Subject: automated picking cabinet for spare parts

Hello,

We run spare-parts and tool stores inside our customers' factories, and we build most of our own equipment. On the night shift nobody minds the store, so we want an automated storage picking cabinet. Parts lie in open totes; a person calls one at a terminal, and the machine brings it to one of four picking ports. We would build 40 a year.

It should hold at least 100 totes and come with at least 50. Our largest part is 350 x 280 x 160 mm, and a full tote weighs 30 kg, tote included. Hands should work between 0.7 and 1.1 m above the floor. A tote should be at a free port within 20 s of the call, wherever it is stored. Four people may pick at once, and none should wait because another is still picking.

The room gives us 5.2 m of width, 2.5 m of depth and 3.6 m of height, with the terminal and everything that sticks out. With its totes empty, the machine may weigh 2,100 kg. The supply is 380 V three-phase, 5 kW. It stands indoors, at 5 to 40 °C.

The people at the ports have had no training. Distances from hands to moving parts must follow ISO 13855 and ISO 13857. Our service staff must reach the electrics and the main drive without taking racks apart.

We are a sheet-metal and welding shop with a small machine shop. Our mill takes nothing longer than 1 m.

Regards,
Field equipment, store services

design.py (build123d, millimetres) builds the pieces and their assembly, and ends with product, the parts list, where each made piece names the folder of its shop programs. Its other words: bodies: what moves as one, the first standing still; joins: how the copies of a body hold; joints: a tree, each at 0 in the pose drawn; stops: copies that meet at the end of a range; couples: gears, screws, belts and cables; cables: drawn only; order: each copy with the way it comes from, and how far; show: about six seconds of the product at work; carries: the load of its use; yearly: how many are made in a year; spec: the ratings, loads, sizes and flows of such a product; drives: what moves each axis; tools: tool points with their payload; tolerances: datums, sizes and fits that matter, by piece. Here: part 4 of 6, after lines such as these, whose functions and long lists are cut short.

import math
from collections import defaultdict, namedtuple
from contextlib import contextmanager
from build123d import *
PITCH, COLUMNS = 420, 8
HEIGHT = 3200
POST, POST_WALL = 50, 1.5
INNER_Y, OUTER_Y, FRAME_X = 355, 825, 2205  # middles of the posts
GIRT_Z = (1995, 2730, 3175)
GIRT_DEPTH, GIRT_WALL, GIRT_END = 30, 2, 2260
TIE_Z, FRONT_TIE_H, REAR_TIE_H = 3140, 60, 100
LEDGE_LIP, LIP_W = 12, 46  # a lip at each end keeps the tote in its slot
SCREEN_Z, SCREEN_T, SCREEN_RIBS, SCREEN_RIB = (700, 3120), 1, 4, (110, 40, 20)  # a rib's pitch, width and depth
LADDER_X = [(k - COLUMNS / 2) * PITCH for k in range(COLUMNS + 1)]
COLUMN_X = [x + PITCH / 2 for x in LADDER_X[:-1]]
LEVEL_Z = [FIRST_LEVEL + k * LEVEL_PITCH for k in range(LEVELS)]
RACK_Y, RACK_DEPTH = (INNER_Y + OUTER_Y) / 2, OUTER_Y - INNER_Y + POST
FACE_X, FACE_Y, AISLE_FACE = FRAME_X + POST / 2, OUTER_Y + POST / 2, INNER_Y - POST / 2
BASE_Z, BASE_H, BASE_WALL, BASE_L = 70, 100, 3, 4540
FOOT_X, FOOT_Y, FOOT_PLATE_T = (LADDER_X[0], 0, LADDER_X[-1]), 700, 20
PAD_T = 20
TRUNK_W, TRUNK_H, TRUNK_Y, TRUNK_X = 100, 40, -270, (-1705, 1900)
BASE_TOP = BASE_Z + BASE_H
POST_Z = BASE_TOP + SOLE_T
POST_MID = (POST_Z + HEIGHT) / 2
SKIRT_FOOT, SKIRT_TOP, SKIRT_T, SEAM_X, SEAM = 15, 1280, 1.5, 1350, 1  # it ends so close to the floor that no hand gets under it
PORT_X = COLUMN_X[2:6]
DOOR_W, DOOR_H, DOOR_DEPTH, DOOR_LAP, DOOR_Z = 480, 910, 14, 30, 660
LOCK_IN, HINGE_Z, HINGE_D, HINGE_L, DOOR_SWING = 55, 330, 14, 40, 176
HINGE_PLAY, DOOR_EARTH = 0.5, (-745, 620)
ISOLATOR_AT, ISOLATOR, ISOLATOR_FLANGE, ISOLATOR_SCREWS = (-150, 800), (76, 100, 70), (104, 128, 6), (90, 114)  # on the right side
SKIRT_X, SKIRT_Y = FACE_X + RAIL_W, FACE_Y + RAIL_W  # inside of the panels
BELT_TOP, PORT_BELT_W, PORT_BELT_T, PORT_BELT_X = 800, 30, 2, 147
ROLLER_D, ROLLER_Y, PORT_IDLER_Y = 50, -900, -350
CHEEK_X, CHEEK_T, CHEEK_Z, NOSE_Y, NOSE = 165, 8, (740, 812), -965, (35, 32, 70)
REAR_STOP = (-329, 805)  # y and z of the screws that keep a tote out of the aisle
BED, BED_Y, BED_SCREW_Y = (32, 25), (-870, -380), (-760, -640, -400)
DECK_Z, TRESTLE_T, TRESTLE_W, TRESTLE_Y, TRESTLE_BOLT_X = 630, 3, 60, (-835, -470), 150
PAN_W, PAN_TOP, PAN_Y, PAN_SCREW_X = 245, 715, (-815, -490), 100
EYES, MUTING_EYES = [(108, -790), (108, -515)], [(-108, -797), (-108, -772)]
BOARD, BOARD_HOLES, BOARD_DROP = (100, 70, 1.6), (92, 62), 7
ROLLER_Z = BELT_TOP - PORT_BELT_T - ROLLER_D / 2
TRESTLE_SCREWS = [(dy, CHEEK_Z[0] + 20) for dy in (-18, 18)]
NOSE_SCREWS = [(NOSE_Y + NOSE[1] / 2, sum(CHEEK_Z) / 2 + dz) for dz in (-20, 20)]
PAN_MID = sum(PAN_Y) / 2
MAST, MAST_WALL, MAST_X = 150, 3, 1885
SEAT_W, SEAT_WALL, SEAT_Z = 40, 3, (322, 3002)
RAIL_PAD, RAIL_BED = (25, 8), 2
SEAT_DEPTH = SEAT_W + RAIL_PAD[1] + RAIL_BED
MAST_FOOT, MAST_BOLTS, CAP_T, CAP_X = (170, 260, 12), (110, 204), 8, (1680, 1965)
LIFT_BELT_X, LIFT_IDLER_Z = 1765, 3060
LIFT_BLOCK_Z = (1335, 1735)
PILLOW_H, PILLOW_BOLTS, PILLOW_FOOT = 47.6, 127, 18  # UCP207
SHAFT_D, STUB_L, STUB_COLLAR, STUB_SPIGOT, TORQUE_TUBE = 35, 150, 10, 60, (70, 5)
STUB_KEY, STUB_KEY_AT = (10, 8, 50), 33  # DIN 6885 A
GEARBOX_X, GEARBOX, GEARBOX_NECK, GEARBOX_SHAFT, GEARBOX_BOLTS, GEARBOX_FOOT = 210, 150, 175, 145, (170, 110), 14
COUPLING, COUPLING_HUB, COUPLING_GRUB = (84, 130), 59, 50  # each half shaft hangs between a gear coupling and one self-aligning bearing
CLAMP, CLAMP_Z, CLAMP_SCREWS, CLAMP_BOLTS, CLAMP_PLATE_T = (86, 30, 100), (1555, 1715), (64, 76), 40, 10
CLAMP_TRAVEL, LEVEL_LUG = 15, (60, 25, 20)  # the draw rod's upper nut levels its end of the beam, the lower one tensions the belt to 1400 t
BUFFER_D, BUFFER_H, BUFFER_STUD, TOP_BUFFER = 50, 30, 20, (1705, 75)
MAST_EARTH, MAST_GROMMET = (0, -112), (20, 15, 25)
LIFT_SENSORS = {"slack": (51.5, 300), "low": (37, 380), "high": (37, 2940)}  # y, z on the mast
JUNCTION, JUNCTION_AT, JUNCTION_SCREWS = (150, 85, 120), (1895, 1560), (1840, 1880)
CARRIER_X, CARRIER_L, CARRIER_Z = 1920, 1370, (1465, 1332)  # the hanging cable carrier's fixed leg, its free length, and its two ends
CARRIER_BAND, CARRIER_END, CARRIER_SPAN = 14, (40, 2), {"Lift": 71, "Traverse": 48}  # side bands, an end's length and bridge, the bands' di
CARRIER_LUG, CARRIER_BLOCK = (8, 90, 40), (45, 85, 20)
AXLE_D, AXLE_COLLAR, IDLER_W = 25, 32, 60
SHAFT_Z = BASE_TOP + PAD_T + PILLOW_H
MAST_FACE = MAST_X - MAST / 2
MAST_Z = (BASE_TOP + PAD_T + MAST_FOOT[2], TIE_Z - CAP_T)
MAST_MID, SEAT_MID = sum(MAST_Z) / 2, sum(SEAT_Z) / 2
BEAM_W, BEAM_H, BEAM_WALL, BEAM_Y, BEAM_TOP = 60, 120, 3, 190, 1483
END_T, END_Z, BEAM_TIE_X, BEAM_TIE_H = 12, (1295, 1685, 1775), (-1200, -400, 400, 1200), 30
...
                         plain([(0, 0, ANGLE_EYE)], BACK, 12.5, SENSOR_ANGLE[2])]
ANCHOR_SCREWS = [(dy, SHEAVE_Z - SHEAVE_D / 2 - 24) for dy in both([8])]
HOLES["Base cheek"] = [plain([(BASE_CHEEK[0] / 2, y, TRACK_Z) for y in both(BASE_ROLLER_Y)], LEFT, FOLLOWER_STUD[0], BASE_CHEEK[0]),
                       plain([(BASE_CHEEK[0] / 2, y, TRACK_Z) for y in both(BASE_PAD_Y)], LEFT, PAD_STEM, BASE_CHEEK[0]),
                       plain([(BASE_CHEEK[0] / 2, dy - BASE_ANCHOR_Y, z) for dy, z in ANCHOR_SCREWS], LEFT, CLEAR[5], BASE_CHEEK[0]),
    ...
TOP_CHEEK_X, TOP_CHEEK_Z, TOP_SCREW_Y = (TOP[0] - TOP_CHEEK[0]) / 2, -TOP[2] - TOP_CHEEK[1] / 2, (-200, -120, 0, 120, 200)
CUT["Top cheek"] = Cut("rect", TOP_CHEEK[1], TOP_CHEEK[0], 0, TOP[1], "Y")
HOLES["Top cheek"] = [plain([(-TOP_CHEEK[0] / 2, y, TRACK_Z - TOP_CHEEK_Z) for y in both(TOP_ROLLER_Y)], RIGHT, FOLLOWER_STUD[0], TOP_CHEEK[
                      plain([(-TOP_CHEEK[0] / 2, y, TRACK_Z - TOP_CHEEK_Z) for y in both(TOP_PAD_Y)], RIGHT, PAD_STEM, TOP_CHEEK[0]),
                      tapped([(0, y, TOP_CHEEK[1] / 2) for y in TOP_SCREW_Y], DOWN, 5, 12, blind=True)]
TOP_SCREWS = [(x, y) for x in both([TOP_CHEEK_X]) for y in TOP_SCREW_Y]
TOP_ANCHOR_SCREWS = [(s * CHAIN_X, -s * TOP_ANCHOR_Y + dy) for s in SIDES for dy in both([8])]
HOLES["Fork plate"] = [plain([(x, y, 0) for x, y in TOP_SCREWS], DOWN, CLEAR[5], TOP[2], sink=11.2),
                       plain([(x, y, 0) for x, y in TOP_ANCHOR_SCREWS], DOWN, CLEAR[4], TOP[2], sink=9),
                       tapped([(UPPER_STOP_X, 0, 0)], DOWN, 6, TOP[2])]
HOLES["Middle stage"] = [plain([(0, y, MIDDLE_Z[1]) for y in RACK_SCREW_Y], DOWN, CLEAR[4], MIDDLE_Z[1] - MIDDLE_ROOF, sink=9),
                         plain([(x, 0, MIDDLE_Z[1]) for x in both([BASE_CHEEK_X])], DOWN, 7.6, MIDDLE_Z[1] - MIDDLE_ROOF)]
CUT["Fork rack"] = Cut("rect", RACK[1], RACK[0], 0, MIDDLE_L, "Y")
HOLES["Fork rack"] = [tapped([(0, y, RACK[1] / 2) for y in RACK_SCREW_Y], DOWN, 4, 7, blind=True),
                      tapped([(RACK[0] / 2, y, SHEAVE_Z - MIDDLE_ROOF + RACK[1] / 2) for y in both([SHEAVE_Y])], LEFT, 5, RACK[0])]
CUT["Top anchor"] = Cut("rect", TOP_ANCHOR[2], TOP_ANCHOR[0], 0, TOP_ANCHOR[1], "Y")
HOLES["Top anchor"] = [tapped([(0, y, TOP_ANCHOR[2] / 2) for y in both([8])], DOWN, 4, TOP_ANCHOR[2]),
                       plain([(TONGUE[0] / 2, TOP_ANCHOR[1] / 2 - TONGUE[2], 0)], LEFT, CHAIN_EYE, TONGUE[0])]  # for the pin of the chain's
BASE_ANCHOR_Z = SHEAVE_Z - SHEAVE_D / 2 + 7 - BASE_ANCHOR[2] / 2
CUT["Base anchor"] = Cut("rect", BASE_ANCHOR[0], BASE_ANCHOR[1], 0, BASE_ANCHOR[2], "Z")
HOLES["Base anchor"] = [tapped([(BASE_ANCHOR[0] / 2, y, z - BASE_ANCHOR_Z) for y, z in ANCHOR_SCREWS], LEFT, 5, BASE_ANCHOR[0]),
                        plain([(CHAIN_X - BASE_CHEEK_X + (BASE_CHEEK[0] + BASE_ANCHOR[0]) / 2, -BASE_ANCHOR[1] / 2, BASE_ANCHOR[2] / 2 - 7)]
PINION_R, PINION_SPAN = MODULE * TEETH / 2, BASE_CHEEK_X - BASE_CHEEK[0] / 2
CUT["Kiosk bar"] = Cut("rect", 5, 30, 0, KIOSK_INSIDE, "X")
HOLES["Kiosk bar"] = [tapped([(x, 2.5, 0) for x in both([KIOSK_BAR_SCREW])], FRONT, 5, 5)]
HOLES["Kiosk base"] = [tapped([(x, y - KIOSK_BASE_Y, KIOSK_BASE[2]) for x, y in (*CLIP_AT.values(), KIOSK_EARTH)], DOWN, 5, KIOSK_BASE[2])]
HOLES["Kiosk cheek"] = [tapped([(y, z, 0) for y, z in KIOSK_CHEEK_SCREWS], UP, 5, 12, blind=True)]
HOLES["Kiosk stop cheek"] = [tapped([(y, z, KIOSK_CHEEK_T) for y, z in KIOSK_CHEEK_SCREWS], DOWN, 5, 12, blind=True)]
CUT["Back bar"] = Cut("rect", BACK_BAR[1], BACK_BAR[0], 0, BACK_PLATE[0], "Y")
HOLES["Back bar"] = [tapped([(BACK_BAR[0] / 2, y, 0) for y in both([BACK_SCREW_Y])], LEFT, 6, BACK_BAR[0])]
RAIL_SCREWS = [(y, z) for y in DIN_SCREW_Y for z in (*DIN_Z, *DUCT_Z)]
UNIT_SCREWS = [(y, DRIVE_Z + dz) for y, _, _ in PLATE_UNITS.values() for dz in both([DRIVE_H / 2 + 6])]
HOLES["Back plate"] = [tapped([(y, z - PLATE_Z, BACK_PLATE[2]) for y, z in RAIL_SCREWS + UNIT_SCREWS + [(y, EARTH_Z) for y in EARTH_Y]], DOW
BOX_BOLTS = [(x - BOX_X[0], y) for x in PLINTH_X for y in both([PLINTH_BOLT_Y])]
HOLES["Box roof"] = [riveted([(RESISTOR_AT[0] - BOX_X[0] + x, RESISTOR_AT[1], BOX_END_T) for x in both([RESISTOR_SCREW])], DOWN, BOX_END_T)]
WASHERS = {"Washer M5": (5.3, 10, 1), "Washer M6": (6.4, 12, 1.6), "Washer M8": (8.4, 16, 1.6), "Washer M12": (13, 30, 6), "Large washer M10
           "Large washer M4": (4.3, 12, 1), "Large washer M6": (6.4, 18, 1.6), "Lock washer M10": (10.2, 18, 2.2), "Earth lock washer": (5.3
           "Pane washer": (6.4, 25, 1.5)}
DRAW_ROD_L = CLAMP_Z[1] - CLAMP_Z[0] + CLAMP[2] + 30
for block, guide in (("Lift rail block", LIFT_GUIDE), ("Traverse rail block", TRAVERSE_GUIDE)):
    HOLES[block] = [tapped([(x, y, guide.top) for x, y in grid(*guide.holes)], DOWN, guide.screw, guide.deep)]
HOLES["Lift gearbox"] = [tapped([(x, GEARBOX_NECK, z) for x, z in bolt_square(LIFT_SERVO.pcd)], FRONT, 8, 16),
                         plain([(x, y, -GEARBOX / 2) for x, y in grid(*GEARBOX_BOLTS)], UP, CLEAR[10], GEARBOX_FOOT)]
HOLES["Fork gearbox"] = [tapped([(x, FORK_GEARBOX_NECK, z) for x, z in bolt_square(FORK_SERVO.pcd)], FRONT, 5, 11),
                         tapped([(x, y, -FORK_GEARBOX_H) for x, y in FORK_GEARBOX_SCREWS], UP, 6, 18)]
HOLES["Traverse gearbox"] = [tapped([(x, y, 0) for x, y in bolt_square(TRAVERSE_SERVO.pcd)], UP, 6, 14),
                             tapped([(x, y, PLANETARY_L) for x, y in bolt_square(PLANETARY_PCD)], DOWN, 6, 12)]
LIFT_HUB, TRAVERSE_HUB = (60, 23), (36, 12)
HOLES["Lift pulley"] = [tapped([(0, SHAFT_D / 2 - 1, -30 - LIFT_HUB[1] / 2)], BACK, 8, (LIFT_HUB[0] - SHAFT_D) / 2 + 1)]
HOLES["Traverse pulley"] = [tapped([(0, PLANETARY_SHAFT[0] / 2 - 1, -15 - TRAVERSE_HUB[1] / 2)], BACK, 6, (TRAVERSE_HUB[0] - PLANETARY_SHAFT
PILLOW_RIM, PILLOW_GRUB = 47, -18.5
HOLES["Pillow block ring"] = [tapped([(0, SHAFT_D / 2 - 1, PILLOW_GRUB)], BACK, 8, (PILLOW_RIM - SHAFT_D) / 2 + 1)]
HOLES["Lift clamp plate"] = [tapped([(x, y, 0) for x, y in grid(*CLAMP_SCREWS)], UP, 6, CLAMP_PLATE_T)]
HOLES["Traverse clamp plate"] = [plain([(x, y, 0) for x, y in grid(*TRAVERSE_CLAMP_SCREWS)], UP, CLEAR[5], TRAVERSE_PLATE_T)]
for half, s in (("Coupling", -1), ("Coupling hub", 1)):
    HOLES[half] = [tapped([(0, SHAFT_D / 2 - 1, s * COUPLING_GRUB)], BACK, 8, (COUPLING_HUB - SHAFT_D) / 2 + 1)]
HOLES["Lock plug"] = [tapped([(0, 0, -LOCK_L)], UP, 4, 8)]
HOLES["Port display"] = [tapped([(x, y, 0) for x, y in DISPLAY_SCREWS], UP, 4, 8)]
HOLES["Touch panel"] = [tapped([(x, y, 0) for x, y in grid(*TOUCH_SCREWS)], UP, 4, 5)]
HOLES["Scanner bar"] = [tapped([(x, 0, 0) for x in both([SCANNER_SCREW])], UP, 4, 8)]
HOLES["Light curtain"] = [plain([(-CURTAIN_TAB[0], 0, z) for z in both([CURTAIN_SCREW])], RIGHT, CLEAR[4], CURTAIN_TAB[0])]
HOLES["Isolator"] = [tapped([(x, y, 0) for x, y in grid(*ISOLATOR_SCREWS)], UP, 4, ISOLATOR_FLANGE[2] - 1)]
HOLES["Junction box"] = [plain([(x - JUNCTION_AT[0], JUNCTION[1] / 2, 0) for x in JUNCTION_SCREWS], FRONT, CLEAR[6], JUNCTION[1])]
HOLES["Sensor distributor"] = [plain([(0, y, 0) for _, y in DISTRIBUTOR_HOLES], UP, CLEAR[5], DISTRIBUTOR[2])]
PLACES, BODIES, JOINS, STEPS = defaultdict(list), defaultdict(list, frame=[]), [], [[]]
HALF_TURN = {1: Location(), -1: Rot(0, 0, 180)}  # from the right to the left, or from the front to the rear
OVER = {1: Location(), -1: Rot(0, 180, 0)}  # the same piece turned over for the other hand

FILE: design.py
def place(piece, spots, body="frame"):
    """Adds copies of a piece at points or locations, and gives their names."""
    first = len(PLACES[piece]) + 1
    PLACES[piece] += [s if isinstance(s, Location) else Pos(*s) for s in spots]
    names = [f"{piece}-{k}" for k in range(first, len(PLACES[piece]) + 1)]
    if body != "frame":
        BODIES[body] += names
    return names


def step(copies, way=None, travel=0, **how):
    STEPS[-1].append({"put": copies, **({"from": list(way), "travel": travel} if way else how)})
    return copies


def put(piece, spots, way=None, travel=0, body="frame", **how):
    return step(place(piece, spots, body), way, travel, **how)


def screws(kind, d, length, points, out, body="frame", spare=3):
    """Screws whose heads bear at the points and face out."""
    return put(f"{kind} screw M{d}x{length}", [at(p, out) for p in points], out, length + spare, body)


def caps(d, length, points, out, body="frame", spare=3):
    return screws("Cap", d, length, points, out, body, spare)


def nuts(name, points, out, travel=15, body="frame"):
    return put(name, [at(p, out) for p in points], out, travel, body)

def bolts(d, length, points, out, body="frame", path=None):
    """Cap screws on washers; where they can't come straight in, the path leads on from where they are free."""
    heads = [tuple(Vector(p) + Vector(out) * WASHERS[f"Washer M{d}"][2]) for p in points]
    if path:
        for piece, seats in ((f"Washer M{d}", points), (f"Cap screw M{d}x{length}", heads)):
            put(piece, [at(p, out) for p in seats], body=body, path=[list(toward(length + 3, out)), *path])
    else:
        nuts(f"Washer M{d}", points, out, 5, body)
        caps(d, length, heads, out, body)


def sensors(piece, faces, looks, proud, body="frame", sheet=0, from_behind=False):
    """Barrel sensors that stand so far out of their faces, with a lock nut; in a plain hole, a second nut lies behind the sheet."""
    names = put(piece, [at(Vector(p) + Vector(looks) * proud, looks) for p in faces], toward(-1 if from_behind else 1, looks), SENSOR_L, body)
    nuts("Thin nut M12x1", faces, looks, proud + 3, body)
    if sheet:
        nuts("Thin nut M12x1", [Vector(p) - Vector(looks) * sheet for p in faces], toward(-1, looks), SENSOR_L - proud, body)
    return names


def join(how, ones, others):
    JOINS.extend([a, b, how] for a in ones for b in others)


def set_rivet_nuts(copies):
    for copy in copies:
        piece, number = copy.rsplit("-", 1)
        for holes in HOLES[piece]:
            if holes.sink == RIVET_HEAD:
                seats = [PLACES[piece][int(number) - 1] * at(p, toward(-1, holes.along)) for p in holes.points]
                join("crimp", [copy], put("Rivet nut", seats, [round(v) for v in Plane(seats[0]).z_dir], RIVET_L + 3))


def put_riveted(piece, spots, way, travel):
    """Tubes that get their rivet nuts before they go on."""
    names = []
    for spot in spots:
        with group(f"{piece.lower()} {len(PLACES[piece]) + 1}", way, travel):
            names += put(piece, [spot])
            set_rivet_nuts(names[-1:])
    return names


LUG_Z = WASHERS["Earth lock washer"][2]


def fit_earth(spot):
    """An earth screw on bare metal, its lug pointing along the spot's x."""
    out = [round(v) for v in Plane(spot).z_dir]
    for piece, z in (("Earth lock washer", 0), ("Earth lug", LUG_Z), ("Earth screw", LUG_Z + LUG_T)):
        put(piece, [spot * Pos(0, 0, z)], out, 12)


@contextmanager
def group(name, way=None, travel=0):
    """What is put inside is built aside first, and then brought in as one."""
    STEPS.append([])
    yield
    steps = STEPS.pop()
    STEPS[-1].append({"group": name, "steps": steps})
    step(["@" + name], way, travel)


def toward(s, way):
    return tuple(s * v for v in way)


def fit_base():
    z, pad_z = BASE_Z + BASE_H / 2, SHAFT_Z - GEARBOX / 2 - PAD_T
    with group("base"):
        rails = put("Base rail", [Pos(0, y, z) * HALF_TURN[s] for y, s in zip(POST_Y, (-1, 1, -1, 1))], UP, 200)
        gearbox_x = [GEARBOX_X + s * (GEARBOX_PAD[0] + POST) / 2 for s in SIDES]
        aisle_x = [*PILLOW_X, *gearbox_x, *both([MAST_X - POST, MAST_X + POST, FRAME_X]), LADDER_X[2]]
        sleeper = dict(zip(aisle_x, put("Aisle sleeper", [(x, 0, z) for x in aisle_x], UP, 200)))
        join("weld", sleeper.values(), rails[1:3])
        for s, pair in zip(SIDES, (rails[:2], rails[2:])):
            across = put("Rack sleeper", [Pos(x, s * RACK_Y, z) * HALF_TURN[s] for x in (*FOOT_X, *both([FRAME_X]))], UP, 200)
            join("weld", across, pair)
            plates = put("Foot plate", [Pos(x, s * FOOT_Y, BASE_Z - FOOT_PLATE_T) * Rot(0, 0, 90) for x in FOOT_X], DOWN, 30)
            JOINS.extend([plate, tube, "weld"] for plate, tube in zip(plates, across))
            join("weld", put("Foot plate", [(x, s * INNER_Y, BASE_Z - FOOT_PLATE_T) for x in FOOT_X], DOWN, 30), [pair[s < 0]])
        for x in PILLOW_X:
            join("weld", put("Pillow pad", [(x, 0, BASE_TOP)], UP, 30), [sleeper[x]])
        for s in SIDES:
            join("weld", put("Mast bed", [(s * MAST_X, 0, BASE_TOP)], UP, 30), [sleeper[s * (MAST_X + dx)] for dx in (-POST, POST)])
            join("weld", put("Buffer stand", [(s * LADDER_X[-1], y, BASE_TOP + STAND_L / 2) for y in both([BEAM_Y])], UP, 30), [sleeper[s * LADDER_X[-1]]])
        join("weld", put("Gearbox pad", [(GEARBOX_X, 0, pad_z)], UP, 60), [sleeper[x] for x in gearbox_x])
        plinths = put("Plinth", [(x, -RACK_Y, BOX_Z[0] - BASE_H / 2) for x in PLINTH_X], UP, 60)
        join("weld", plinths, rails[:2])
        join("weld", put("Cable trunk", [(sum(TRUNK_X) / 2, TRUNK_Y, BASE_TOP)], UP, 60), [sleeper[x] for x in (*PILLOW_X, *gearbox_x, LADDER_X[2])])
        set_rivet_nuts(rails + plinths)
        feet = [(x, y) for x in FOOT_X for y in both([INNER_Y, FOOT_Y])]
        with_nut = place("Levelling foot", [(x, y, 0) for x, y in feet])
        nuts("Thin nut M20", [(x, y, BASE_Z - FOOT_PLATE_T) for x, y in feet], DOWN)
        step(with_nut, DOWN, 80)
    put("Buffer", [(x, y, BASE_TOP + STAND_L) for x, y in grid(2 * LADDER_X[-1], 2 * BEAM_Y)], UP, 30)


def fit_servo(axis, servo, spot, sleeve, body):
    """A servo motor on its gearbox, its shaft clamped in the input sleeve."""
    rotor = place(f"{axis} rotor", [spot], f"{axis.lower()} rotor")
    step(place(f"{axis} motor", [spot], body) + rotor, BACK, servo.shaft_l + 5)
    join("clamp", sleeve, rotor)
    caps(servo.screw, {8: 25, 6: 20, 5: 16}[servo.screw], [tuple((spot * Pos(x, y, -servo.flange)).position) for x, y in bolt_square(servo.pcd)], BACK, body)


LIFT_MOTOR_AT = at((GEARBOX_X, GEARBOX_NECK, SHAFT_Z), FRONT, UP)


def fit_lift_drive():
    on_shaft = lambda x, s: at((x, 0, SHAFT_Z), toward(s, RIGHT), UP)
    with group("lift drive", UP, 400):
        sleeve = place("Lift gearbox input", [LIFT_MOTOR_AT], "lift rotor")
        output = place("Lift gearbox output", [on_shaft(GEARBOX_X, 1)], "lift shaft")
        step(place("Lift gearbox", [(GEARBOX_X, 0, SHAFT_Z)]) + sleeve + output)
        fit_servo("Lift", LIFT_SERVO, LIFT_MOTOR_AT, sleeve, "frame")
        for tube, s in TORQUE_TUBES.items():
            out, tips = toward(s, RIGHT), ((GEARBOX_X + s * INNER_TIP, -s), (s * STUB_TIP, s))
            joint = [on_shaft(GEARBOX_X + s * (GEARBOX_SHAFT + INNER_TIP) / 2, s)]
            step(place("Coupling", joint, "lift shaft") + place("Coupling hub", joint, "lift shaft"), out, 80)
            with group(tube.lower(), out, 80):
                middle = put(tube, [((tips[0][0] + tips[1][0]) / 2, 0, SHAFT_Z)], body="lift shaft")
                for x, way in tips:
                    join("weld", middle, put("Shaft stub", [on_shaft(x, way)], toward(way, RIGHT), STUB_SPIGOT + 10, "lift shaft"))
                spot = on_shaft(s * LADDER_X[-1], s)
                step(place("Pillow block", [spot]) + place("Pillow block ring", [spot], "lift shaft"), out, STUB_L)
                screws("Set", 8, 8, [tuple((spot * Pos(0, SHAFT_D / 2 + 8, PILLOW_GRUB)).position)], toward(s, FRONT), "lift shaft")
                put("Shaft key", [on_shaft(x, way) * Pos(SHAFT_D / 2 - STUB_KEY_DEPTH, 0, -STUB_KEY_AT) for x, way in tips], UP, 15, "lift shaft")
                spot = on_shaft(s * LIFT_BELT_X, s)
                put("Lift pulley", [spot], out, 100, "lift shaft")
                screws("Set", 8, 12, [tuple((spot * Pos(0, SHAFT_D / 2 + 12, -30 - LIFT_HUB[1] / 2)).position)], toward(s, FRONT), "lift shaft")
            screws("Set", 8, 12, [tuple((joint[0] * Pos(0, SHAFT_D / 2 + 12, z)).position) for z in both([COUPLING_GRUB])], toward(s, FRONT), "lift shaft")
    caps(10, 30, [(GEARBOX_X + x, y, SHAFT_Z - GEARBOX / 2 + GEARBOX_FOOT) for x, y in grid(*GEARBOX_BOLTS)], UP)
    bolts(12, 40, [(x, y, BASE_TOP + PAD_T + PILLOW_FOOT) for x in PILLOW_X for y in both([PILLOW_BOLTS / 2])], UP)


def fit_mast(s, side):
    turn, inward, seat_x = HALF_TURN[s], toward(s, LEFT), MAST_FACE - SEAT_DEPTH
    with group(f"{side} mast", toward(s, RIGHT), 300):
        mast = put("Mast", [turn * Pos(MAST_X, 0, MAST_MID)])
        seat = put("Rail seat", [turn * Pos(MAST_FACE - SEAT_W / 2, 0, SEAT_MID)], inward, 30)
        bar = put("Lift rail pad", [turn * Pos(seat_x + RAIL_BED + RAIL_PAD[1] / 2, 0, SEAT_MID)], inward, 30)
        join("weld", seat, mast + bar)
        join("weld", mast, put("Mast foot", [turn * Pos(MAST_X, 0, BASE_TOP + PAD_T)], DOWN, 30))
        cap = put("Mast cap", [turn * Pos(MAST_X, 0, MAST_Z[1])], UP, 30)
        stands = [(s * TOP_BUFFER[0], y) for y in both(TOP_BUFFER[1:])]
        join("weld", cap, mast + put("Top stand", [at((x, y, MAST_Z[1] - TOP_STAND_L / 2), DOWN) for x, y in stands], DOWN, 30))
        put("Buffer", [at((x, y, MAST_Z[1] - TOP_STAND_L), DOWN) for x, y in stands], DOWN, 30)
        put("Mast grommet", [at((s * (MAST_X + MAST / 2), 0, MAST_EXIT_Z), toward(s, RIGHT))], toward(s, RIGHT), 15)
        if s > 0:
            join("weld", mast, put("Carrier lug", [(CARRIER_X + (CARRIER_BAND + CARRIER_LUG[0]) / 2, (MAST + CARRIER_LUG[1]) / 2, CARRIER_Z[0])], BACK, 30))
            set_rivet_nuts(mast)
        rail = [at((s * seat_x, 0, SEAT_MID), inward, UP)]
        join("glue", bar, put("Lift rail bed", rail, in_place="poured"))
        put("Lift rail", rail, inward, 30)
        caps(6, 22, [(s * (seat_x - LIFT_GUIDE.height + LIFT_GUIDE.sink), 0, SEAT_MID + z) for z in rail_holes(LIFT_RAIL_L)], inward)
        for z in reversed(LIFT_BLOCK_Z):
            put("Lift rail block", [at((s * seat_x, 0, z), inward, UP)], DOWN, z - SEAT_Z[0] + 50, "beam")
        for name, (y, z) in LIFT_SENSORS.items():
            if s > 0 or name == "slack":
                sensors("Slack belt sensor" if name == "slack" else "Limit sensor", [(s * MAST_FACE, y, z)], inward, 16)
        axle, wheel = at((s * MAST_FACE, 0, LIFT_IDLER_Z), inward), f"{side} lift idler"
        on_axle = lambda z: axle * Pos(0, 0, z)
        shaft = put("Idler axle", [axle], inward, MAST + 10)
        with group(wheel, inward, IDLER_W + 5):
            idler = put("Lift idler", [on_axle(AXLE_SEAT + IDLER_W / 2)], body=wheel)
            for z, way in ((AXLE_SEAT, toward(-1, inward)), (AXLE_SEAT + IDLER_W - IDLER_BEARING.width, inward)):
                inner, outer = place("Idler bearing inner ring", [on_axle(z)]), place("Idler bearing outer ring", [on_axle(z)], wheel)
                step(inner + outer, way, 20)
                join("press", idler, outer)
                join("press", shaft, inner)
                if z == AXLE_SEAT:
                    put("Idler spacer", [on_axle(z + IDLER_BEARING.width)], inward, IDLER_W)
        for z, way in ((AXLE_SEAT + IDLER_W, inward), (-MAST, toward(-1, inward))):
            point = on_axle(z).position
            for washer in ("Large washer M10", "Lock washer M10"):
                nuts(washer, [point], way)
                point = point + Vector(way) * WASHERS[washer][2]
            caps(10, 20, [point], way)
    bolts(12, 35, [(s * MAST_X + x, y, MAST_Z[0]) for x, y in grid(*MAST_BOLTS)], UP)
    if s > 0:
        fit_earth(Pos(MAST_X + MAST_EARTH[0], MAST_EARTH[1], MAST_Z[0]))
    put("Lift belt", [at((s * LIFT_BELT_X, 0, SHAFT_Z), LEFT, UP)], in_place="threaded")


FORK = Pos(CARRIAGE_X, 0, FORK_Z)
FORK_MOTOR_AT = FORK * at((FORK_GEARBOX_X, FORK_GEARBOX_NECK, PINION_Z), FRONT, DOWN)
TRAVERSE_MOTOR_AT = at((TRAVERSE_MOTOR_X, BRACKET_Y + BRACKET[0] / 2 + PLANETARY_L, TRAVERSE_Z), FRONT, LEFT)


def in_fork(x, y, z):
    return CARRIAGE_X + x, y, FORK_Z + z


def on_carriage(points, z):
    return [(CARRIAGE_X + x, y, z) for x, y in points]


def fit_rollers(x, thick, rollers, pad_y, out, body):
    """A cheek's cam followers with their nuts, and its side pads with their clips."""
    put("Cam follower", [at(in_fork(x, y, TRACK_Z), out) for y in both(rollers)], out, FOLLOWER_STUD[1] + 3, body)
    nuts("Thin nut M6", [in_fork(x - out[0] * thick, y, TRACK_Z) for y in both(rollers)], toward(-1, out), 8, body)
    pads = [at(in_fork(x, y, TRACK_Z), out, DOWN) for y in both(pad_y)]
    put("Side pad", pads, out, PAD_STEM_L + 3, body)
    put("Pad clip", [spot * Pos(0, 0, -sum(PAD_GROOVE[1:])) for spot in pads], UP, 9, body)


CHAIN_ENDS = [(BASE_ANCHOR[1] / 2 + CHAIN_TAKE_UP + CHAIN_BOLT[1] - TONGUE[2] - BASE_ANCHOR_Y, SHEAVE_Z - SHEAVE_D / 2),
              (TOP_ANCHOR[1] / 2 - TONGUE[2] - TOP_ANCHOR_Y, -TOP[2] - TOP_ANCHOR[2] / 2)]  # y and z of the eyes in the bolt and the top anchor

def fit_fork():
    axis = FORK * at((0, 0, PINION_Z), RIGHT, BACK)
    with group("fork", UP, 200):
        pinion = put("Fork pinion", [axis], body="fork pinion")
        for s in SIDES:
            with group(f"base cheek {s:+}", toward(s, RIGHT), 140):
                cheek = put("Base cheek", [FORK * HALF_TURN[s] * Pos(BASE_CHEEK_X, 0, 0)], body="carriage")
                seat = [at(in_fork(s * PINION_SPAN, 0, PINION_Z), toward(s, RIGHT))]
                inner, outer = place("Pinion bearing inner ring", seat, "fork pinion"), place("Pinion bearing outer ring", seat, "carriage")
                step(inner + outer, toward(s, LEFT), 12)
                join("press", cheek, outer)
                join("press", pinion, inner)
                fit_rollers(s * (BASE_CHEEK_X + BASE_CHEEK[0] / 2), BASE_CHEEK[0], BASE_ROLLER_Y, BASE_PAD_Y, toward(s, RIGHT), "carriage")
                join("press", cheek, put("Dowel", on_carriage([(s * BASE_CHEEK_X, y) for y in both([DOWEL_Y])], CARRIAGE_Z), DOWN, DOWEL[1], "carriage"))
        put("Fork rack", [in_fork(0, 0, MIDDLE_ROOF - RACK[1] / 2)], UP, 30, "middle stage")
        put("Middle stage", [FORK], BACK, MIDDLE_L + 20, "middle stage")
        screws("Countersunk", 4, 16, [in_fork(0, y, MIDDLE_Z[1]) for y in RACK_SCREW_Y], UP, "middle stage")
        put("Stop screw", [in_fork(x, 0, BASE_CHEEK_TOP) for x in both([BASE_CHEEK_X])], UP, 30, "carriage")
        for s in SIDES:
            out = toward(s, RIGHT)
            put("Chain sheave", [at(in_fork(s * RACK[0] / 2, s * SHEAVE_Y, SHEAVE_Z), out, toward(s, BACK))], body="middle stage", path=[[s * 6.2, 0, 0], [0, s * 40, 0]])
            with group(f"base anchor {s:+}", DOWN, 150):
                put("Base anchor", [FORK * HALF_TURN[s] * Pos(PINION_SPAN - BASE_ANCHOR[0] / 2, -BASE_ANCHOR_Y, BASE_ANCHOR_Z)], body="carriage")
                bolt_at = lambda dy: in_fork(s * CHAIN_X, s * (dy - BASE_ANCHOR_Y), SHEAVE_Z - SHEAVE_D / 2)
                with group(f"chain bolt {s:+}", toward(s, BACK), CHAIN_BOLT[0]):
                    put("Chain bolt", [at(bolt_at(BASE_ANCHOR[1] / 2 + CHAIN_TAKE_UP), toward(s, BACK), RIGHT)], body="carriage")
                    put("Nut M5", [at(bolt_at(BASE_ANCHOR[1] / 2), toward(s, BACK))], toward(s, FRONT), CHAIN_BOLT[0], "carriage")
                nuts("Nut M5", [bolt_at(-BASE_ANCHOR[1] / 2)], toward(s, FRONT), 15, "carriage")
            caps(5, 30, [in_fork(s * (BASE_CHEEK_X + BASE_CHEEK[0] / 2), s * (dy - BASE_ANCHOR_Y), z) for dy, z in ANCHOR_SCREWS], out, "carriage")
        with group("top stage", BACK, MIDDLE_L + 20):
            put("Fork plate", [FORK], body="top stage")
            for s in SIDES:
                put("Top cheek", [FORK * HALF_TURN[s] * Pos(TOP_CHEEK_X, 0, TOP_CHEEK_Z)], DOWN, 20, "top stage")
                fit_rollers(s * (TOP_CHEEK_X - TOP_CHEEK[0] / 2), TOP_CHEEK[0], TOP_ROLLER_Y, TOP_PAD_Y, toward(s, LEFT), "top stage")
            screws("Countersunk", 5, 16, [in_fork(x, y, 0) for x, y in TOP_SCREWS], UP, "top stage")
            dots = [at(in_fork(x, y, -TOP[2] - TOP_CHEEK[1]), DOWN) for x, y in CENTRE_SENSORS]  # both sensors see theirs only with the fork centred
            join("glue", ["Top cheek-1"], put("Centre reflector", dots, DOWN, 10, "top stage"))
        for s in SIDES:
            put("Top anchor", [FORK * HALF_TURN[s] * Pos(CHAIN_X, -TOP_ANCHOR_Y, -TOP[2] - TOP_ANCHOR[2] / 2)], toward(s, FRONT), 105, "top stage")
        screws("Countersunk", 4, 12, [in_fork(x, y, 0) for x, y in TOP_ANCHOR_SCREWS], UP, "top stage")
        put("Stop pin with thread lock", [in_fork(UPPER_STOP_X, 0, 0)], UP, 13, "top stage")
        join("glue", ["Fork plate-1"], put("Grip strip", [in_fork(x, y, 0) for x, y in grid(*GRIP_AT)], UP, 10, "top stage"))
        for k, s in enumerate(SIDES, 1):
            in_line = lambda y, z: [at(in_fork(s * CHAIN_X, s * y, z), RIGHT, toward(s, BACK))]
            join("linked", [f"Chain sheave-{k}"], put("Fork chain", in_line(SHEAVE_Y, SHEAVE_Z), body="middle stage", in_place="threaded"))
            for holder, body, (y, z) in zip(("Chain bolt", "Top anchor"), ("carriage", "top stage"), CHAIN_ENDS):
                join("linked", [f"{holder}-{k}"], put("Connecting link", in_line(y, z), body=body, in_place="opened"))
        put("Pinion key", [axis * Pos(PINION_SEAT / 2 - PINION_KEY_DEPTH, 0, PINION_KEY_X)], BACK, 10, "fork pinion")
        with group("fork drive", RIGHT, 80):
            sleeve = place("Fork gearbox input", [FORK_MOTOR_AT], "fork rotor")
            output = place("Fork gearbox output", [axis * Pos(0, 0, FORK_GEARBOX_X)], "fork pinion")
            step(place("Fork gearbox", [in_fork(FORK_GEARBOX_X, 0, PINION_Z)], "carriage") + sleeve + output)
            fit_servo("Fork", FORK_SERVO, FORK_MOTOR_AT, sleeve, "carriage")
    caps(6, 25, on_carriage(CHEEK_HOLES + FORK_GEARBOX_HOLES, CARRIAGE_Z), DOWN, "carriage")


ANGLE_X = -BASE_CHEEK_X - BASE_CHEEK[0] / 2
# The slot sensors sit flush in the left guide's wings, and look across the fork's tip at the tote in the slot ahead
SLOT_EYES = [Pos(CARRIAGE_X, 0, CARRIAGE_TOP) * HALF_TURN[-1] * at(WING_EYE[-s], -WING_OUT[-s]) for s in SIDES]


def fit_carriage():
    for x in (BLOCK_X, -BLOCK_X):
        put("Traverse rail block", [(CARRIAGE_X + x, y, BEAM_TOP) for y in both([BEAM_Y])], LEFT, CARRIAGE_X + x + TRAVERSE_RAIL_L / 2 + 42, "carriage")
    put("Carriage plate", [(CARRIAGE_X, 0, CARRIAGE_Z)], UP, 30, "carriage")
    bolts(5, 16, on_carriage(BLOCK_HOLES, CARRIAGE_TOP), UP, "carriage")
    sensors("Fork centre sensor", on_carriage(CENTRE_SENSORS, CARRIAGE_TOP), UP, CENTRE_PROUD, "carriage")
    sensors("Tote sensor", on_carriage([(SENSOR_X, TOTE_SENSOR_Y)], CARRIAGE_TOP), UP, CENTRE_PROUD, "carriage")
    put("Sensor distributor", [(CARRIAGE_X + SENSOR_X, 0, CARRIAGE_TOP)], UP, 30, "carriage")
    caps(5, 30, on_carriage(DISTRIBUTOR_HOLES, CARRIAGE_TOP + DISTRIBUTOR[2]), UP, "carriage")
    fit_fork()
    for y in both([OVERHANG_Y]):
        put("Sensor angle", [at(in_fork(ANGLE_X, y, OVERHANG_Z), LEFT, BACK)], LEFT, 30, "carriage")
        caps(5, 16, [in_fork(ANGLE_X - SENSOR_ANGLE[2], y + dy, OVERHANG_Z - dz) for dy, dz in ANGLE_SCREWS], LEFT, "carriage")
        sensors("Overhang sensor", [in_fork(ANGLE_X - ANGLE_EYE, y, OVERHANG_Z)], UP, OVERHANG_PROUD, "carriage", SENSOR_ANGLE[2])
    for s in SIDES:
        spot = Pos(CARRIAGE_X, 0, CARRIAGE_TOP) * HALF_TURN[s]
        with group(f"tote guide {s:+}", toward(s, RIGHT), 35):
            put("Tote guide", [spot], body="carriage")
            put("Guide strip", [spot * Pos(GUIDE_X - STRIP[0] / 2, 0, GUIDE_H - STRIP[1] / 2)], toward(s, LEFT), 20, "carriage")
            row = lambda x: [(CARRIAGE_X + s * x, y, FORK_Z + GUIDE_RISE - STRIP[1] / 2) for y in STRIP_SCREW_Y]
            screws("Countersunk", 4, 16, row(GUIDE_X - STRIP[0]), toward(s, LEFT), "carriage")
            nuts("Nyloc nut M4", row(GUIDE_X + GUIDE_T), toward(s, RIGHT), body="carriage")
    caps(5, 16, on_carriage(GUIDE_HOLES, CARRIAGE_Z), DOWN, "carriage")
    for spot in SLOT_EYES:
        behind = tuple(-Plane(spot).z_dir)
        put("Slot sensor", [spot], behind, GUIDE_T + 3, "carriage")
        nuts("Thin nut M12x1", [(spot * Pos(0, 0, -GUIDE_T)).position], behind, SENSOR_L, "carriage")
    put("Traverse carrier end", [at((CARRIAGE_X, TRAY_Y, CARRIAGE_Z), DOWN, RIGHT)], body="carriage", path=[[0, 0, -20], [0, -TRAY_Y, 0], [0, 0, -200]])
    caps(5, 25, on_carriage(CARRIER_HOLES, CARRIAGE_Z - CARRIER_H), DOWN, "carriage")


def fit_traverse_drive():
    face = BRACKET_Y - BRACKET[0] / 2
    with group("traverse drive", UP, 400):
        sleeve = place("Traverse gearbox input", [TRAVERSE_MOTOR_AT], "traverse rotor")
        shaft_at = at(TRAVERSE_MOTOR_AT.position, FRONT, UP)
        step(place("Traverse gearbox", [TRAVERSE_MOTOR_AT], "beam") + sleeve + place("Traverse gearbox output", [shaft_at], "traverse pulley"))
        fit_servo("Traverse", TRAVERSE_SERVO, TRAVERSE_MOTOR_AT, sleeve, "beam")
        put("Motor bracket", [at((TRAVERSE_MOTOR_X, face + BRACKET[0], TRAVERSE_Z), FRONT, RIGHT)], FRONT, 70, "beam")
        caps(6, 25, [(TRAVERSE_MOTOR_X + x, face, TRAVERSE_Z + z) for x, z in bolt_square(PLANETARY_PCD)], FRONT, "beam")
        spot = at((TRAVERSE_MOTOR_X, TRAVERSE_BELT_Y, TRAVERSE_Z), BACK, UP)
        put("Traverse pulley", [spot], FRONT, 60, "traverse pulley")
        screws("Set", 6, 8, [tuple((spot * Pos(0, PLANETARY_SHAFT[0] / 2 + 8, -15 - TRAVERSE_HUB[1] / 2)).position)], RIGHT, "traverse pulley")
    caps(8, 25, [(END_BACK, BRACKET_Y, TRAVERSE_Z + dz) for dz in both([END_SCREW_DZ])], RIGHT, "beam")
    nuts("Nut M8", [(-END_FACE, TRAVERSE_BELT_Y, TRAVERSE_Z + dz) for dz in both([END_SCREW_DZ])], RIGHT, body="beam")  # they lock the idler's draw screws
    with group("traverse idler", DOWN, 200):
        put("Idler clevis", [(TRAVERSE_IDLER_X + CLEVIS_PIN_X, TRAVERSE_BELT_Y, TRAVERSE_Z)], body="beam")
        spot = [at((TRAVERSE_IDLER_X, TRAVERSE_BELT_Y, TRAVERSE_Z), BACK, UP)]
        step(place("Traverse idler", spot, "traverse idler") + place("Traverse idler sleeve", spot, "beam"), RIGHT, 60)
        caps(10, 55, [(TRAVERSE_IDLER_X, TRAVERSE_BELT_Y + CLEVIS[1] / 2, TRAVERSE_Z)], BACK, "beam")
        nuts("Thin nut M10", [(TRAVERSE_IDLER_X, TRAVERSE_BELT_Y - CLEVIS[1] / 2, TRAVERSE_Z)], FRONT, body="beam")
    caps(8, 40, [(-END_BACK, TRAVERSE_BELT_Y, TRAVERSE_Z + dz) for dz in both([END_SCREW_DZ])], LEFT, "beam")
    put("Traverse clamp", [(CARRIAGE_X, TRAVERSE_BELT_Y, (CARRIAGE_Z + TRAVERSE_CLAMP_Z) / 2)], DOWN, 200, "carriage")
    put("Traverse belt", [at((TRAVERSE_MOTOR_X, TRAVERSE_BELT_Y, TRAVERSE_Z), FRONT, LEFT)], body="beam", in_place="threaded")
    under = TRAVERSE_CLAMP_Z - TRAVERSE_BELT.back
    put("Traverse clamp plate", [at((CARRIAGE_X, TRAVERSE_BELT_Y, under), DOWN, RIGHT)], BACK, 80, "carriage")
    caps(5, 70, on_carriage(BELT_CLAMP_HOLES, under - TRAVERSE_PLATE_T), DOWN, "carriage")


def fit_beam():
    with group("beam", FRONT, 1200):
        tubes = put("Beam tube", [(0, y, BEAM_BOTTOM + BEAM_H / 2) for y in both([BEAM_Y])], UP, 200, "beam")
        pads = put("Traverse rail pad", [(0, y, BEAM_TOP - RAIL_BED - RAIL_PAD[1] / 2) for y in both([BEAM_Y])], UP, 30, "beam")
        JOINS.extend([tube, bar, "weld"] for tube, bar in zip(tubes, pads))
        ties = put("Beam tie", [(x, 0, BEAM_BOTTOM + BEAM_TIE_H / 2) for x in BEAM_TIE_X], DOWN, 60, "beam")
        join("weld", ties, tubes + put("Carrier tray", [(sum(TRAY_X) / 2, TRAY_Y, BEAM_BOTTOM + BEAM_TIE_H)], UP, 150, "beam"))
        for s, x in zip(SIDES, (-END_BACK, END_FACE)):
            plate = put("End plate", [at((x, 0, 0), RIGHT, BACK)], toward(s, RIGHT), 30, "beam")
            join("weld", plate, tubes + put("Level lug", [Pos(s * (END_BACK + LEVEL_LUG[0] / 2), CLAMP_Y, LUG_MID) * HALF_TURN[s]], toward(s, RIGHT), 30, "beam"))
        rails = [(0, y, BEAM_TOP) for y in both([BEAM_Y])]
        JOINS.extend([bar, bed, "glue"] for bar, bed in zip(pads, put("Traverse rail bed", rails, body="beam", in_place="poured")))
        put("Traverse rail", rails, UP, 30, "beam")
        caps(5, 18, [(x, y, BEAM_TOP + TRAVERSE_GUIDE.height - TRAVERSE_GUIDE.sink) for x in rail_holes(TRAVERSE_RAIL_L) for y in both([BEAM_Y])], UP, "beam")
        floor, row = BEAM_BOTTOM + BEAM_TIE_H, [(TRAY_END_X, TRAY_Y + y) for y in CARRIER_SCREWS["Traverse"]]
        put("Traverse carrier", [(TRAY_END_X, TRAY_Y, floor + 2)], UP, 30, "beam")
        caps(5, 25, [(x, y, floor + 2 + CARRIER_H) for x, y in row], UP, "beam")
        nuts("Nut M5", [(x, y, floor) for x, y in row], DOWN, body="beam")
        for s in SIDES:
            put("Buffer", [at((s * END_FACE, 0, BUFFER_Z), toward(s, LEFT))], toward(s, LEFT), 30, "beam")
        fit_carriage()
        fit_traverse_drive()
    for s in SIDES:
        inward, belt_x = toward(s, LEFT), s * LIFT_BELT_X
        lower, upper = LIFT_BLOCK_HOLES[:4], LIFT_BLOCK_HOLES[4:]
        under_beam, over_beam = ([[0, 0, dz], [0, -FACE_Y, 0]] for dz in (-100, 300))
        put("Block shim", [at((s * BLOCK_FACE, 0, z), inward, UP) for z in LIFT_BLOCK_Z], FRONT, 300, "beam")
        for holes, path in ((lower, under_beam), (upper, over_beam)):
            bolts(6, 22, [(s * END_FACE, y, z) for y, z in holes], inward, "beam", path)
        sensors("Limit sensor", [(s * END_FACE, LIMIT_Y, BUFFER_Z)], inward, LIMIT_PROUD, "beam", from_behind=True)
        put("Lift clamp", [Pos(s * CLAMP_X, CLAMP_Y, z) * OVER[s] for z in CLAMP_Z], FRONT, 200, "beam")
        bolts(8, 30, [(s * END_FACE, CLAMP_Y, z + dz) for z in CLAMP_Z for dz in both([CLAMP_BOLTS / 2])], inward, "beam", over_beam)
        for z, way in zip(CLAMP_Z, (DOWN, UP)):
            put("Lift clamp plate", [at((belt_x, -LIFT_BELT.tip / 2, z), BACK, RIGHT)], way, 400, "beam")
        caps(6, 45, [(belt_x + dx, CLAMP_Y - CLAMP[1] / 2, z + dz) for z in CLAMP_Z for dx, dz in grid(*CLAMP_SCREWS)], FRONT, "beam")
        put("Nut M10", [at((belt_x, CLAMP_Y, LUG_MID - LEVEL_LUG[2] / 2), DOWN)], FRONT, 40, "beam")  # locks the draw rod in its lug
        put("Draw rod", [(belt_x, CLAMP_Y, LUG_MID + DRAW_ROD_L / 2)], UP, DRAW_ROD_L, "beam")
        nuts("Nut M10", [(belt_x, CLAMP_Y, CLAMP_Z[1] + CLAMP[2] / 2)], UP, 20, "beam")
        nuts("Nut M10", [(belt_x, CLAMP_Y, CLAMP_Z[0] - CLAMP[2] / 2)], DOWN, 20, "beam")
    put("Carrier block", [(END_BACK + CARRIER_BLOCK[0] / 2, CARRIER_Y, CARRIER_Z[1])], BACK, 200, "beam")
    for piece, x, z, out, length, body in (("Lift carrier end", HUNG_X, CARRIER_Z[1], RIGHT, 70, "beam"), ("Lift carrier", CARRIER_X, CARRIER_Z[0], LEFT, 25, "frame")):
        foot = x - out[0] * CARRIER_BAND / 2
        put(piece, [at((foot, CARRIER_Y, z), out, UP)], BACK, 200, body)
        caps(5, length, [(foot + out[0] * CARRIER_H, CARRIER_Y + y, z) for y in CARRIER_SCREWS["Lift"]], out, body)
    put("Junction box", [(JUNCTION_AT[0], (MAST + JUNCTION[1]) / 2, JUNCTION_AT[1])], BACK, 30)
    caps(6, 100, [(x, MAST / 2 + JUNCTION[1], JUNCTION_AT[1]) for x in JUNCTION_SCREWS], BACK)


FETCHED_Z = LEVEL_Z[2]
LEDGES = {}  # (rack, column, level): the two ledges of a slot
POSTS = {}  # (x, y): the post that stands there


def fit_ladder(rack, x):
    with group(f"ladder {rack:+} {x:+.0f}", UP, 200):
        sole = put("Ladder sole", [(x, rack * RACK_Y, BASE_TOP)])
        corner = Rot(0, 0, 0 if abs(x) < FRAME_X else 90)
        spots = [Pos(x, rack * y, POST_MID) * HALF_TURN[s] * (corner if s * x < 0 else Location()) for y, s in ((INNER_Y, -rack), (OUTER_Y, rack))]
        posts = put("Frame post" if abs(x) == FRAME_X else "Rack post", spots, UP, 30)
        POSTS.update(zip([(x, rack * y) for y in (INNER_Y, OUTER_Y)], posts))
        join("weld", sole, posts)
        for s in SIDES:
            column = x + s * PITCH / 2
            if column in COLUMN_X:
                ledges = put("Tote ledge", [Pos(x + s * POST / 2, rack * LEDGE_Y, z) * HALF_TURN[s] for z in LEVEL_Z], toward(s, RIGHT), 30)
                join("weld", ledges, posts)
                for z, ledge in zip(LEVEL_Z, ledges):
                    LEDGES.setdefault((rack, column, z), []).append(ledge)
            if rack < 0 and column in PORT_X:
                join("weld", put("Port ledge", [Pos(x + s * POST / 2, -RACK_Y, DECK_Z) * HALF_TURN[s] * Rot(180, 0, 0)], toward(s, RIGHT), 30), posts)
    caps(6, 20, [(x + dx, rack * RACK_Y + dy, POST_Z) for dx, dy in SOLE_BOLTS], UP)


def tie_screws(xs, y, zs, out):
    """Screws through the far walls of the posts at y, from inside the ladders."""
    return caps(6, 16, [(x, y - out[1] * (POST / 2 - POST_WALL), z) for x in xs for z in zs], out, spare=POST + 9)


def fit_racks():
    for rack in (1, -1):
        for x in POST_X:
            fit_ladder(rack, x)
    for tie, s in (("Front tie", -1), ("Rear tie", 1)):
        put_riveted(tie, [Pos(0, s * (AISLE_FACE - POST / 2), TIE_Z + CUT[tie].h / 2) * HALF_TURN[s]], UP, 150)
        tie_screws(POST_X, s * INNER_Y, GIRT_Z[-1:], toward(s, BACK))
    slots = [(s * x, y) for s in SIDES for x, y in CAP_BOLTS]
    nuts("Large washer M6", [(x, y, MAST_Z[1]) for x, y in slots], DOWN, 5)
    caps(6, 22, [(x, y, MAST_Z[1] - WASHERS["Large washer M6"][2]) for x, y in slots], DOWN)
    for s in SIDES:
        with group(f"end screen {s:+}", toward(s, RIGHT), 700):
            screen = put("End screen", [at((s * sum(SCREEN_X) / 2, AISLE_FACE, 0), FRONT, RIGHT)])
            rib_x = [s * sum(SCREEN_X) / 2 + SCREEN_RIB[0] * (k - (SCREEN_RIBS - 1) / 2) for k in range(SCREEN_RIBS)]
            join("weld", screen, put("Screen rib", [(x, AISLE_FACE - SCREEN_T - SCREEN_RIB[2] / 2, sum(SCREEN_Z) / 2) for x in rib_x], FRONT, 30))
    tie_screws(both(SCREEN_X), INNER_Y, SCREEN_BOLT_Z, BACK)
    put("Nut M6", [at((x, AISLE_FACE - SCREEN_T, z), FRONT) for x in both(SCREEN_X) for z in SCREEN_BOLT_Z], path=[[0, -70, 0], [0, 0, HEIGHT]])
    over_lips = [[0, 0, LEDGE_LIP + 3], [0, 600, 0]]
    put("Tote", [(CARRIAGE_X, STROKE, FETCHED_Z)], body="tote", path=over_lips)
    slots = [(x, z) for z in LEVEL_Z for x in COLUMN_X if (x, z) != (CARRIAGE_X, FETCHED_Z)]
    for (x, z), tote in zip(slots, put("Tote", [(x, STROKE, z) for x, z in slots], path=over_lips)):
        join("rests", [tote], LEDGES[1, x, z])
    for s in SIDES:
        put_riveted("Side girt", [HALF_TURN[s] * Pos(FACE_X + GIRT_DEPTH / 2, 0, z) for z in GIRT_Z[:-1]], toward(s, RIGHT), 60)
        caps(6, 16, [(s * (FACE_X - POST_WALL), y, z) for y in POST_Y for z in GIRT_Z[:-1]], toward(s, LEFT), spare=POST + 9)
    for s, heights in ((-1, GIRT_Z), (1, GIRT_Z[::2])):
        y = s * (FACE_Y + GIRT_DEPTH / 2)
        girts = put_riveted("Long girt", [Pos(0, y, z) * HALF_TURN[-s] for z in heights], toward(s, BACK), 50)
        tie_screws(POST_X, s * OUTER_Y, heights, toward(s, FRONT))
        for end in SIDES:
            plugs = put("Tube plug", [at((end * GIRT_END, y, z), toward(end, RIGHT), BACK) for z in heights], toward(end, RIGHT), 30)
            JOINS.extend([plug, girt, "press"] for plug, girt in zip(plugs, girts))


BOARD_Z = PAN_TOP - TRESTLE_T - BOARD_DROP

def fit_port(n, x):
    outside, deck = CHEEK_X + CHEEK_T, DECK_Z + TRESTLE_T
    with group(f"port {n}", FRONT, 750):
        roller = [at((x, ROLLER_Y, ROLLER_Z), RIGHT)]
        step(place("Roller motor", roller) + place("Roller tube", roller, f"port {n} roller"))
        for s, side in zip(SIDES, ("left", "right")):
            out, inward = toward(s, RIGHT), toward(s, LEFT)
            with group(f"port {n} {side} side", out, 60):
                put("Conveyor cheek", [at((x + s * (CHEEK_X + CHEEK_T / 2) - CHEEK_T / 2, 0, 0), RIGHT, BACK)])
                put("Belt bed", [Pos(x + s * (CHEEK_X - BED[0] / 2), sum(BED_Y) / 2, BED_Z) * OVER[s]], inward, 20)
                put("Nose block", [Pos(x + s * (CHEEK_X - NOSE[0] / 2), NOSE_SCREWS[0][0], sum(CHEEK_Z) / 2) * OVER[s]], inward, 20)
                screws("Button", 6, 20, [(x + s * outside, y, z) for y, z in [(y, BED_Z) for y in BED_SCREW_Y] + NOSE_SCREWS], out)
                caps(6, 30, [(x + s * outside, *REAR_STOP)], out)
                stud = [at((x + s * CHEEK_X, PORT_IDLER_Y, ROLLER_Z), inward)]
                step(place("Port idler stud", stud) + place("Port idler", stud, f"port {n} {side} idler"), inward, 20)
                nuts("Thin nut M10", [(x + s * outside, PORT_IDLER_Y, ROLLER_Z)], out)
                put("Port belt", [at((x + s * PORT_BELT_X, ROLLER_Y, ROLLER_Z), RIGHT, BACK)], inward, PORT_BELT_W + 10)
            nuts("Thin nut M12x1", [(x + s * outside, ROLLER_Y, ROLLER_Z)], out)
        put_riveted("Trestle", [(x, y, DECK_Z) for y in TRESTLE_Y], DOWN, 60)
        for s in SIDES:
            screws("Button", 6, 10, [(x + s * (outside + TRESTLE_T), y + dy, z) for y in TRESTLE_Y for dy, z in TRESTLE_SCREWS], toward(s, RIGHT))
        with group(f"port {n} pan", UP, 250):
            pan = put("Port pan", [(x, PAN_MID, deck)])
            corners = [(x + dx, PAN_MID + dy) for dx, dy in grid(*BOARD_HOLES)]
            join("press", pan, put("Board standoff", [at((cx, cy, PAN_TOP), DOWN) for cx, cy in corners], UP, 15))
            put("Port board", [at((x, PAN_MID, BOARD_Z), DOWN, RIGHT)], DOWN, 90)
            caps(3, 8, [(cx, cy, BOARD_Z - BOARD[2]) for cx, cy in corners], DOWN)
            sensors("Photo-eye", [(x + dx, y, PAN_TOP) for dx, y in EYES], UP, EYE_PROUD, sheet=TRESTLE_T)
            sensors("Muting sensor", [(x + dx, y, PAN_TOP) for dx, y in MUTING_EYES], UP, EYE_PROUD, sheet=TRESTLE_T)
        screws("Button", 6, 16, [(x + dx, y, deck + TRESTLE_T) for dx in both([PAN_SCREW_X]) for y in TRESTLE_Y], UP)
    screws("Button", 6, 20, [(x + dx, y, DECK_Z - 5) for dx in both([TRESTLE_BOLT_X]) for y in TRESTLE_Y], DOWN)


def on_plate(y, z, x=0):
    return at((PLATE_X + x, y - RACK_Y, z), RIGHT, BACK)


def fit_control_box():
    with group("control box", RIGHT, 400):
        floor = put("Box floor", [(BOX_X[0], -RACK_Y, BOX_Z[0])])
        shell = put("Box shell", [(BOX_X[0], -RACK_Y, BOX_Z[0] + BOX_END_T)], UP, 30)
        join("weld", shell, floor + put("Back bar", [(BOX_X[0] + BOX_T + BACK_BAR[0] / 2, -RACK_Y, z) for z in BACK_BAR_Z], RIGHT, 320))
        roof = put("Box roof", [(BOX_X[0], -RACK_Y, BOX_Z[1] - BOX_END_T)], UP, 30)
        join("weld", shell, roof)
        set_rivet_nuts(roof)
        x, y = RESISTOR_AT[0], RESISTOR_AT[1] - RACK_Y
        put("Roof grommet", [(ROOF_HOLE_X, y, BOX_Z[1])], UP, 15)
        put("Braking resistor", [(x, y, BOX_Z[1])], UP, 30)
        screws("Button", 6, 16, [(x + dx, y, BOX_Z[1] + 2) for dx in both([RESISTOR_SCREW])], UP)
    wall = BOX_W / 2 - RACK_Y
    put("Entry grommet", [at((ENTRY_AT[0], wall - BOX_T / 2, ENTRY_AT[1]), BACK, RIGHT)], BACK, 20)
    put("Cable gland", [at((GLAND_AT[0], wall, GLAND_AT[1]), BACK)], BACK, 20)
    nuts("Gland nut", [(GLAND_AT[0], wall - BOX_T, GLAND_AT[1])], FRONT)
    caps(6, 16, [(BOX_X[0] + x, y - RACK_Y, BOX_Z[0] + BOX_END_T) for x, y in BOX_BOLTS], UP)
    with group("control panel", RIGHT, 320):
        put("Back plate", [on_plate(0, PLATE_Z, -BACK_PLATE[2])])
        rails = put("DIN rail", [on_plate(0, z) for z in DIN_Z], RIGHT, 20)
        put("Wiring duct", [on_plate(0, z) for z in DUCT_Z], RIGHT, 20)
        screws("Button", 5, 8, [(PLATE_X + (1 if z in DIN_Z else 1.5), y - RACK_Y, z) for y, z in RAIL_SCREWS], RIGHT)
        for name, (row, y, w, _, _) in DIN_UNITS.items():
            join("clamp", put(name, [on_plate(y, DIN_Z[row])], BACK, (DIN_L + w) / 2 - y + 5), [rails[row]])
        for name, (y, _, _) in PLATE_UNITS.items():
            put(name, [on_plate(y, DRIVE_Z)], RIGHT, 30)
        screws("Button", 5, 8, [(PLATE_X + 2, y - RACK_Y, z) for y, z in UNIT_SCREWS], RIGHT)
        for y in EARTH_Y:
            fit_earth(on_plate(y, EARTH_Z) * Rot(0, 0, -90))
    caps(6, 12, [(PLATE_X, y - RACK_Y, z) for y in both([BACK_SCREW_Y]) for z in BACK_BAR_Z], RIGHT)
    front, corners = -BOX_W / 2 - RACK_Y, [(FAN_AT[0] + x, FAN_AT[1] + z) for x, z in grid(FAN_SCREWS, FAN_SCREWS)]
    put("Fan", [at((FAN_AT[0], front + BOX_T, FAN_AT[1]), BACK, RIGHT)], RIGHT, 260)
    screws("Button", 4, 35, [(x, front, z) for x, z in corners], FRONT)
    nuts("Nyloc nut M4", [(x, front + BOX_T + FAN_T, z) for x, z in corners], BACK, 10)


def fit_button(piece, point, out, sheet):
    put(piece, [at(point, out)], out, 60)
    nuts("Stop button nut", [tuple(Vector(point) - Vector(out) * sheet)], toward(-1, out), 50)


DOOR_FACE = SKIRT_X + SKIRT_T + 0.5 + DOOR_DEPTH
HINGE_X, LOCK_Y = SKIRT_X + SKIRT_T + HINGE_D / 2, -RACK_Y + DOOR_W / 2 - LOCK_IN
DOOR_STUD = at((DOOR_FACE - SKIRT_T, *DOOR_EARTH), LEFT, DOWN)
ISOLATOR_SPOT = at((SKIRT_X + SKIRT_T, *ISOLATOR_AT), RIGHT, BACK)
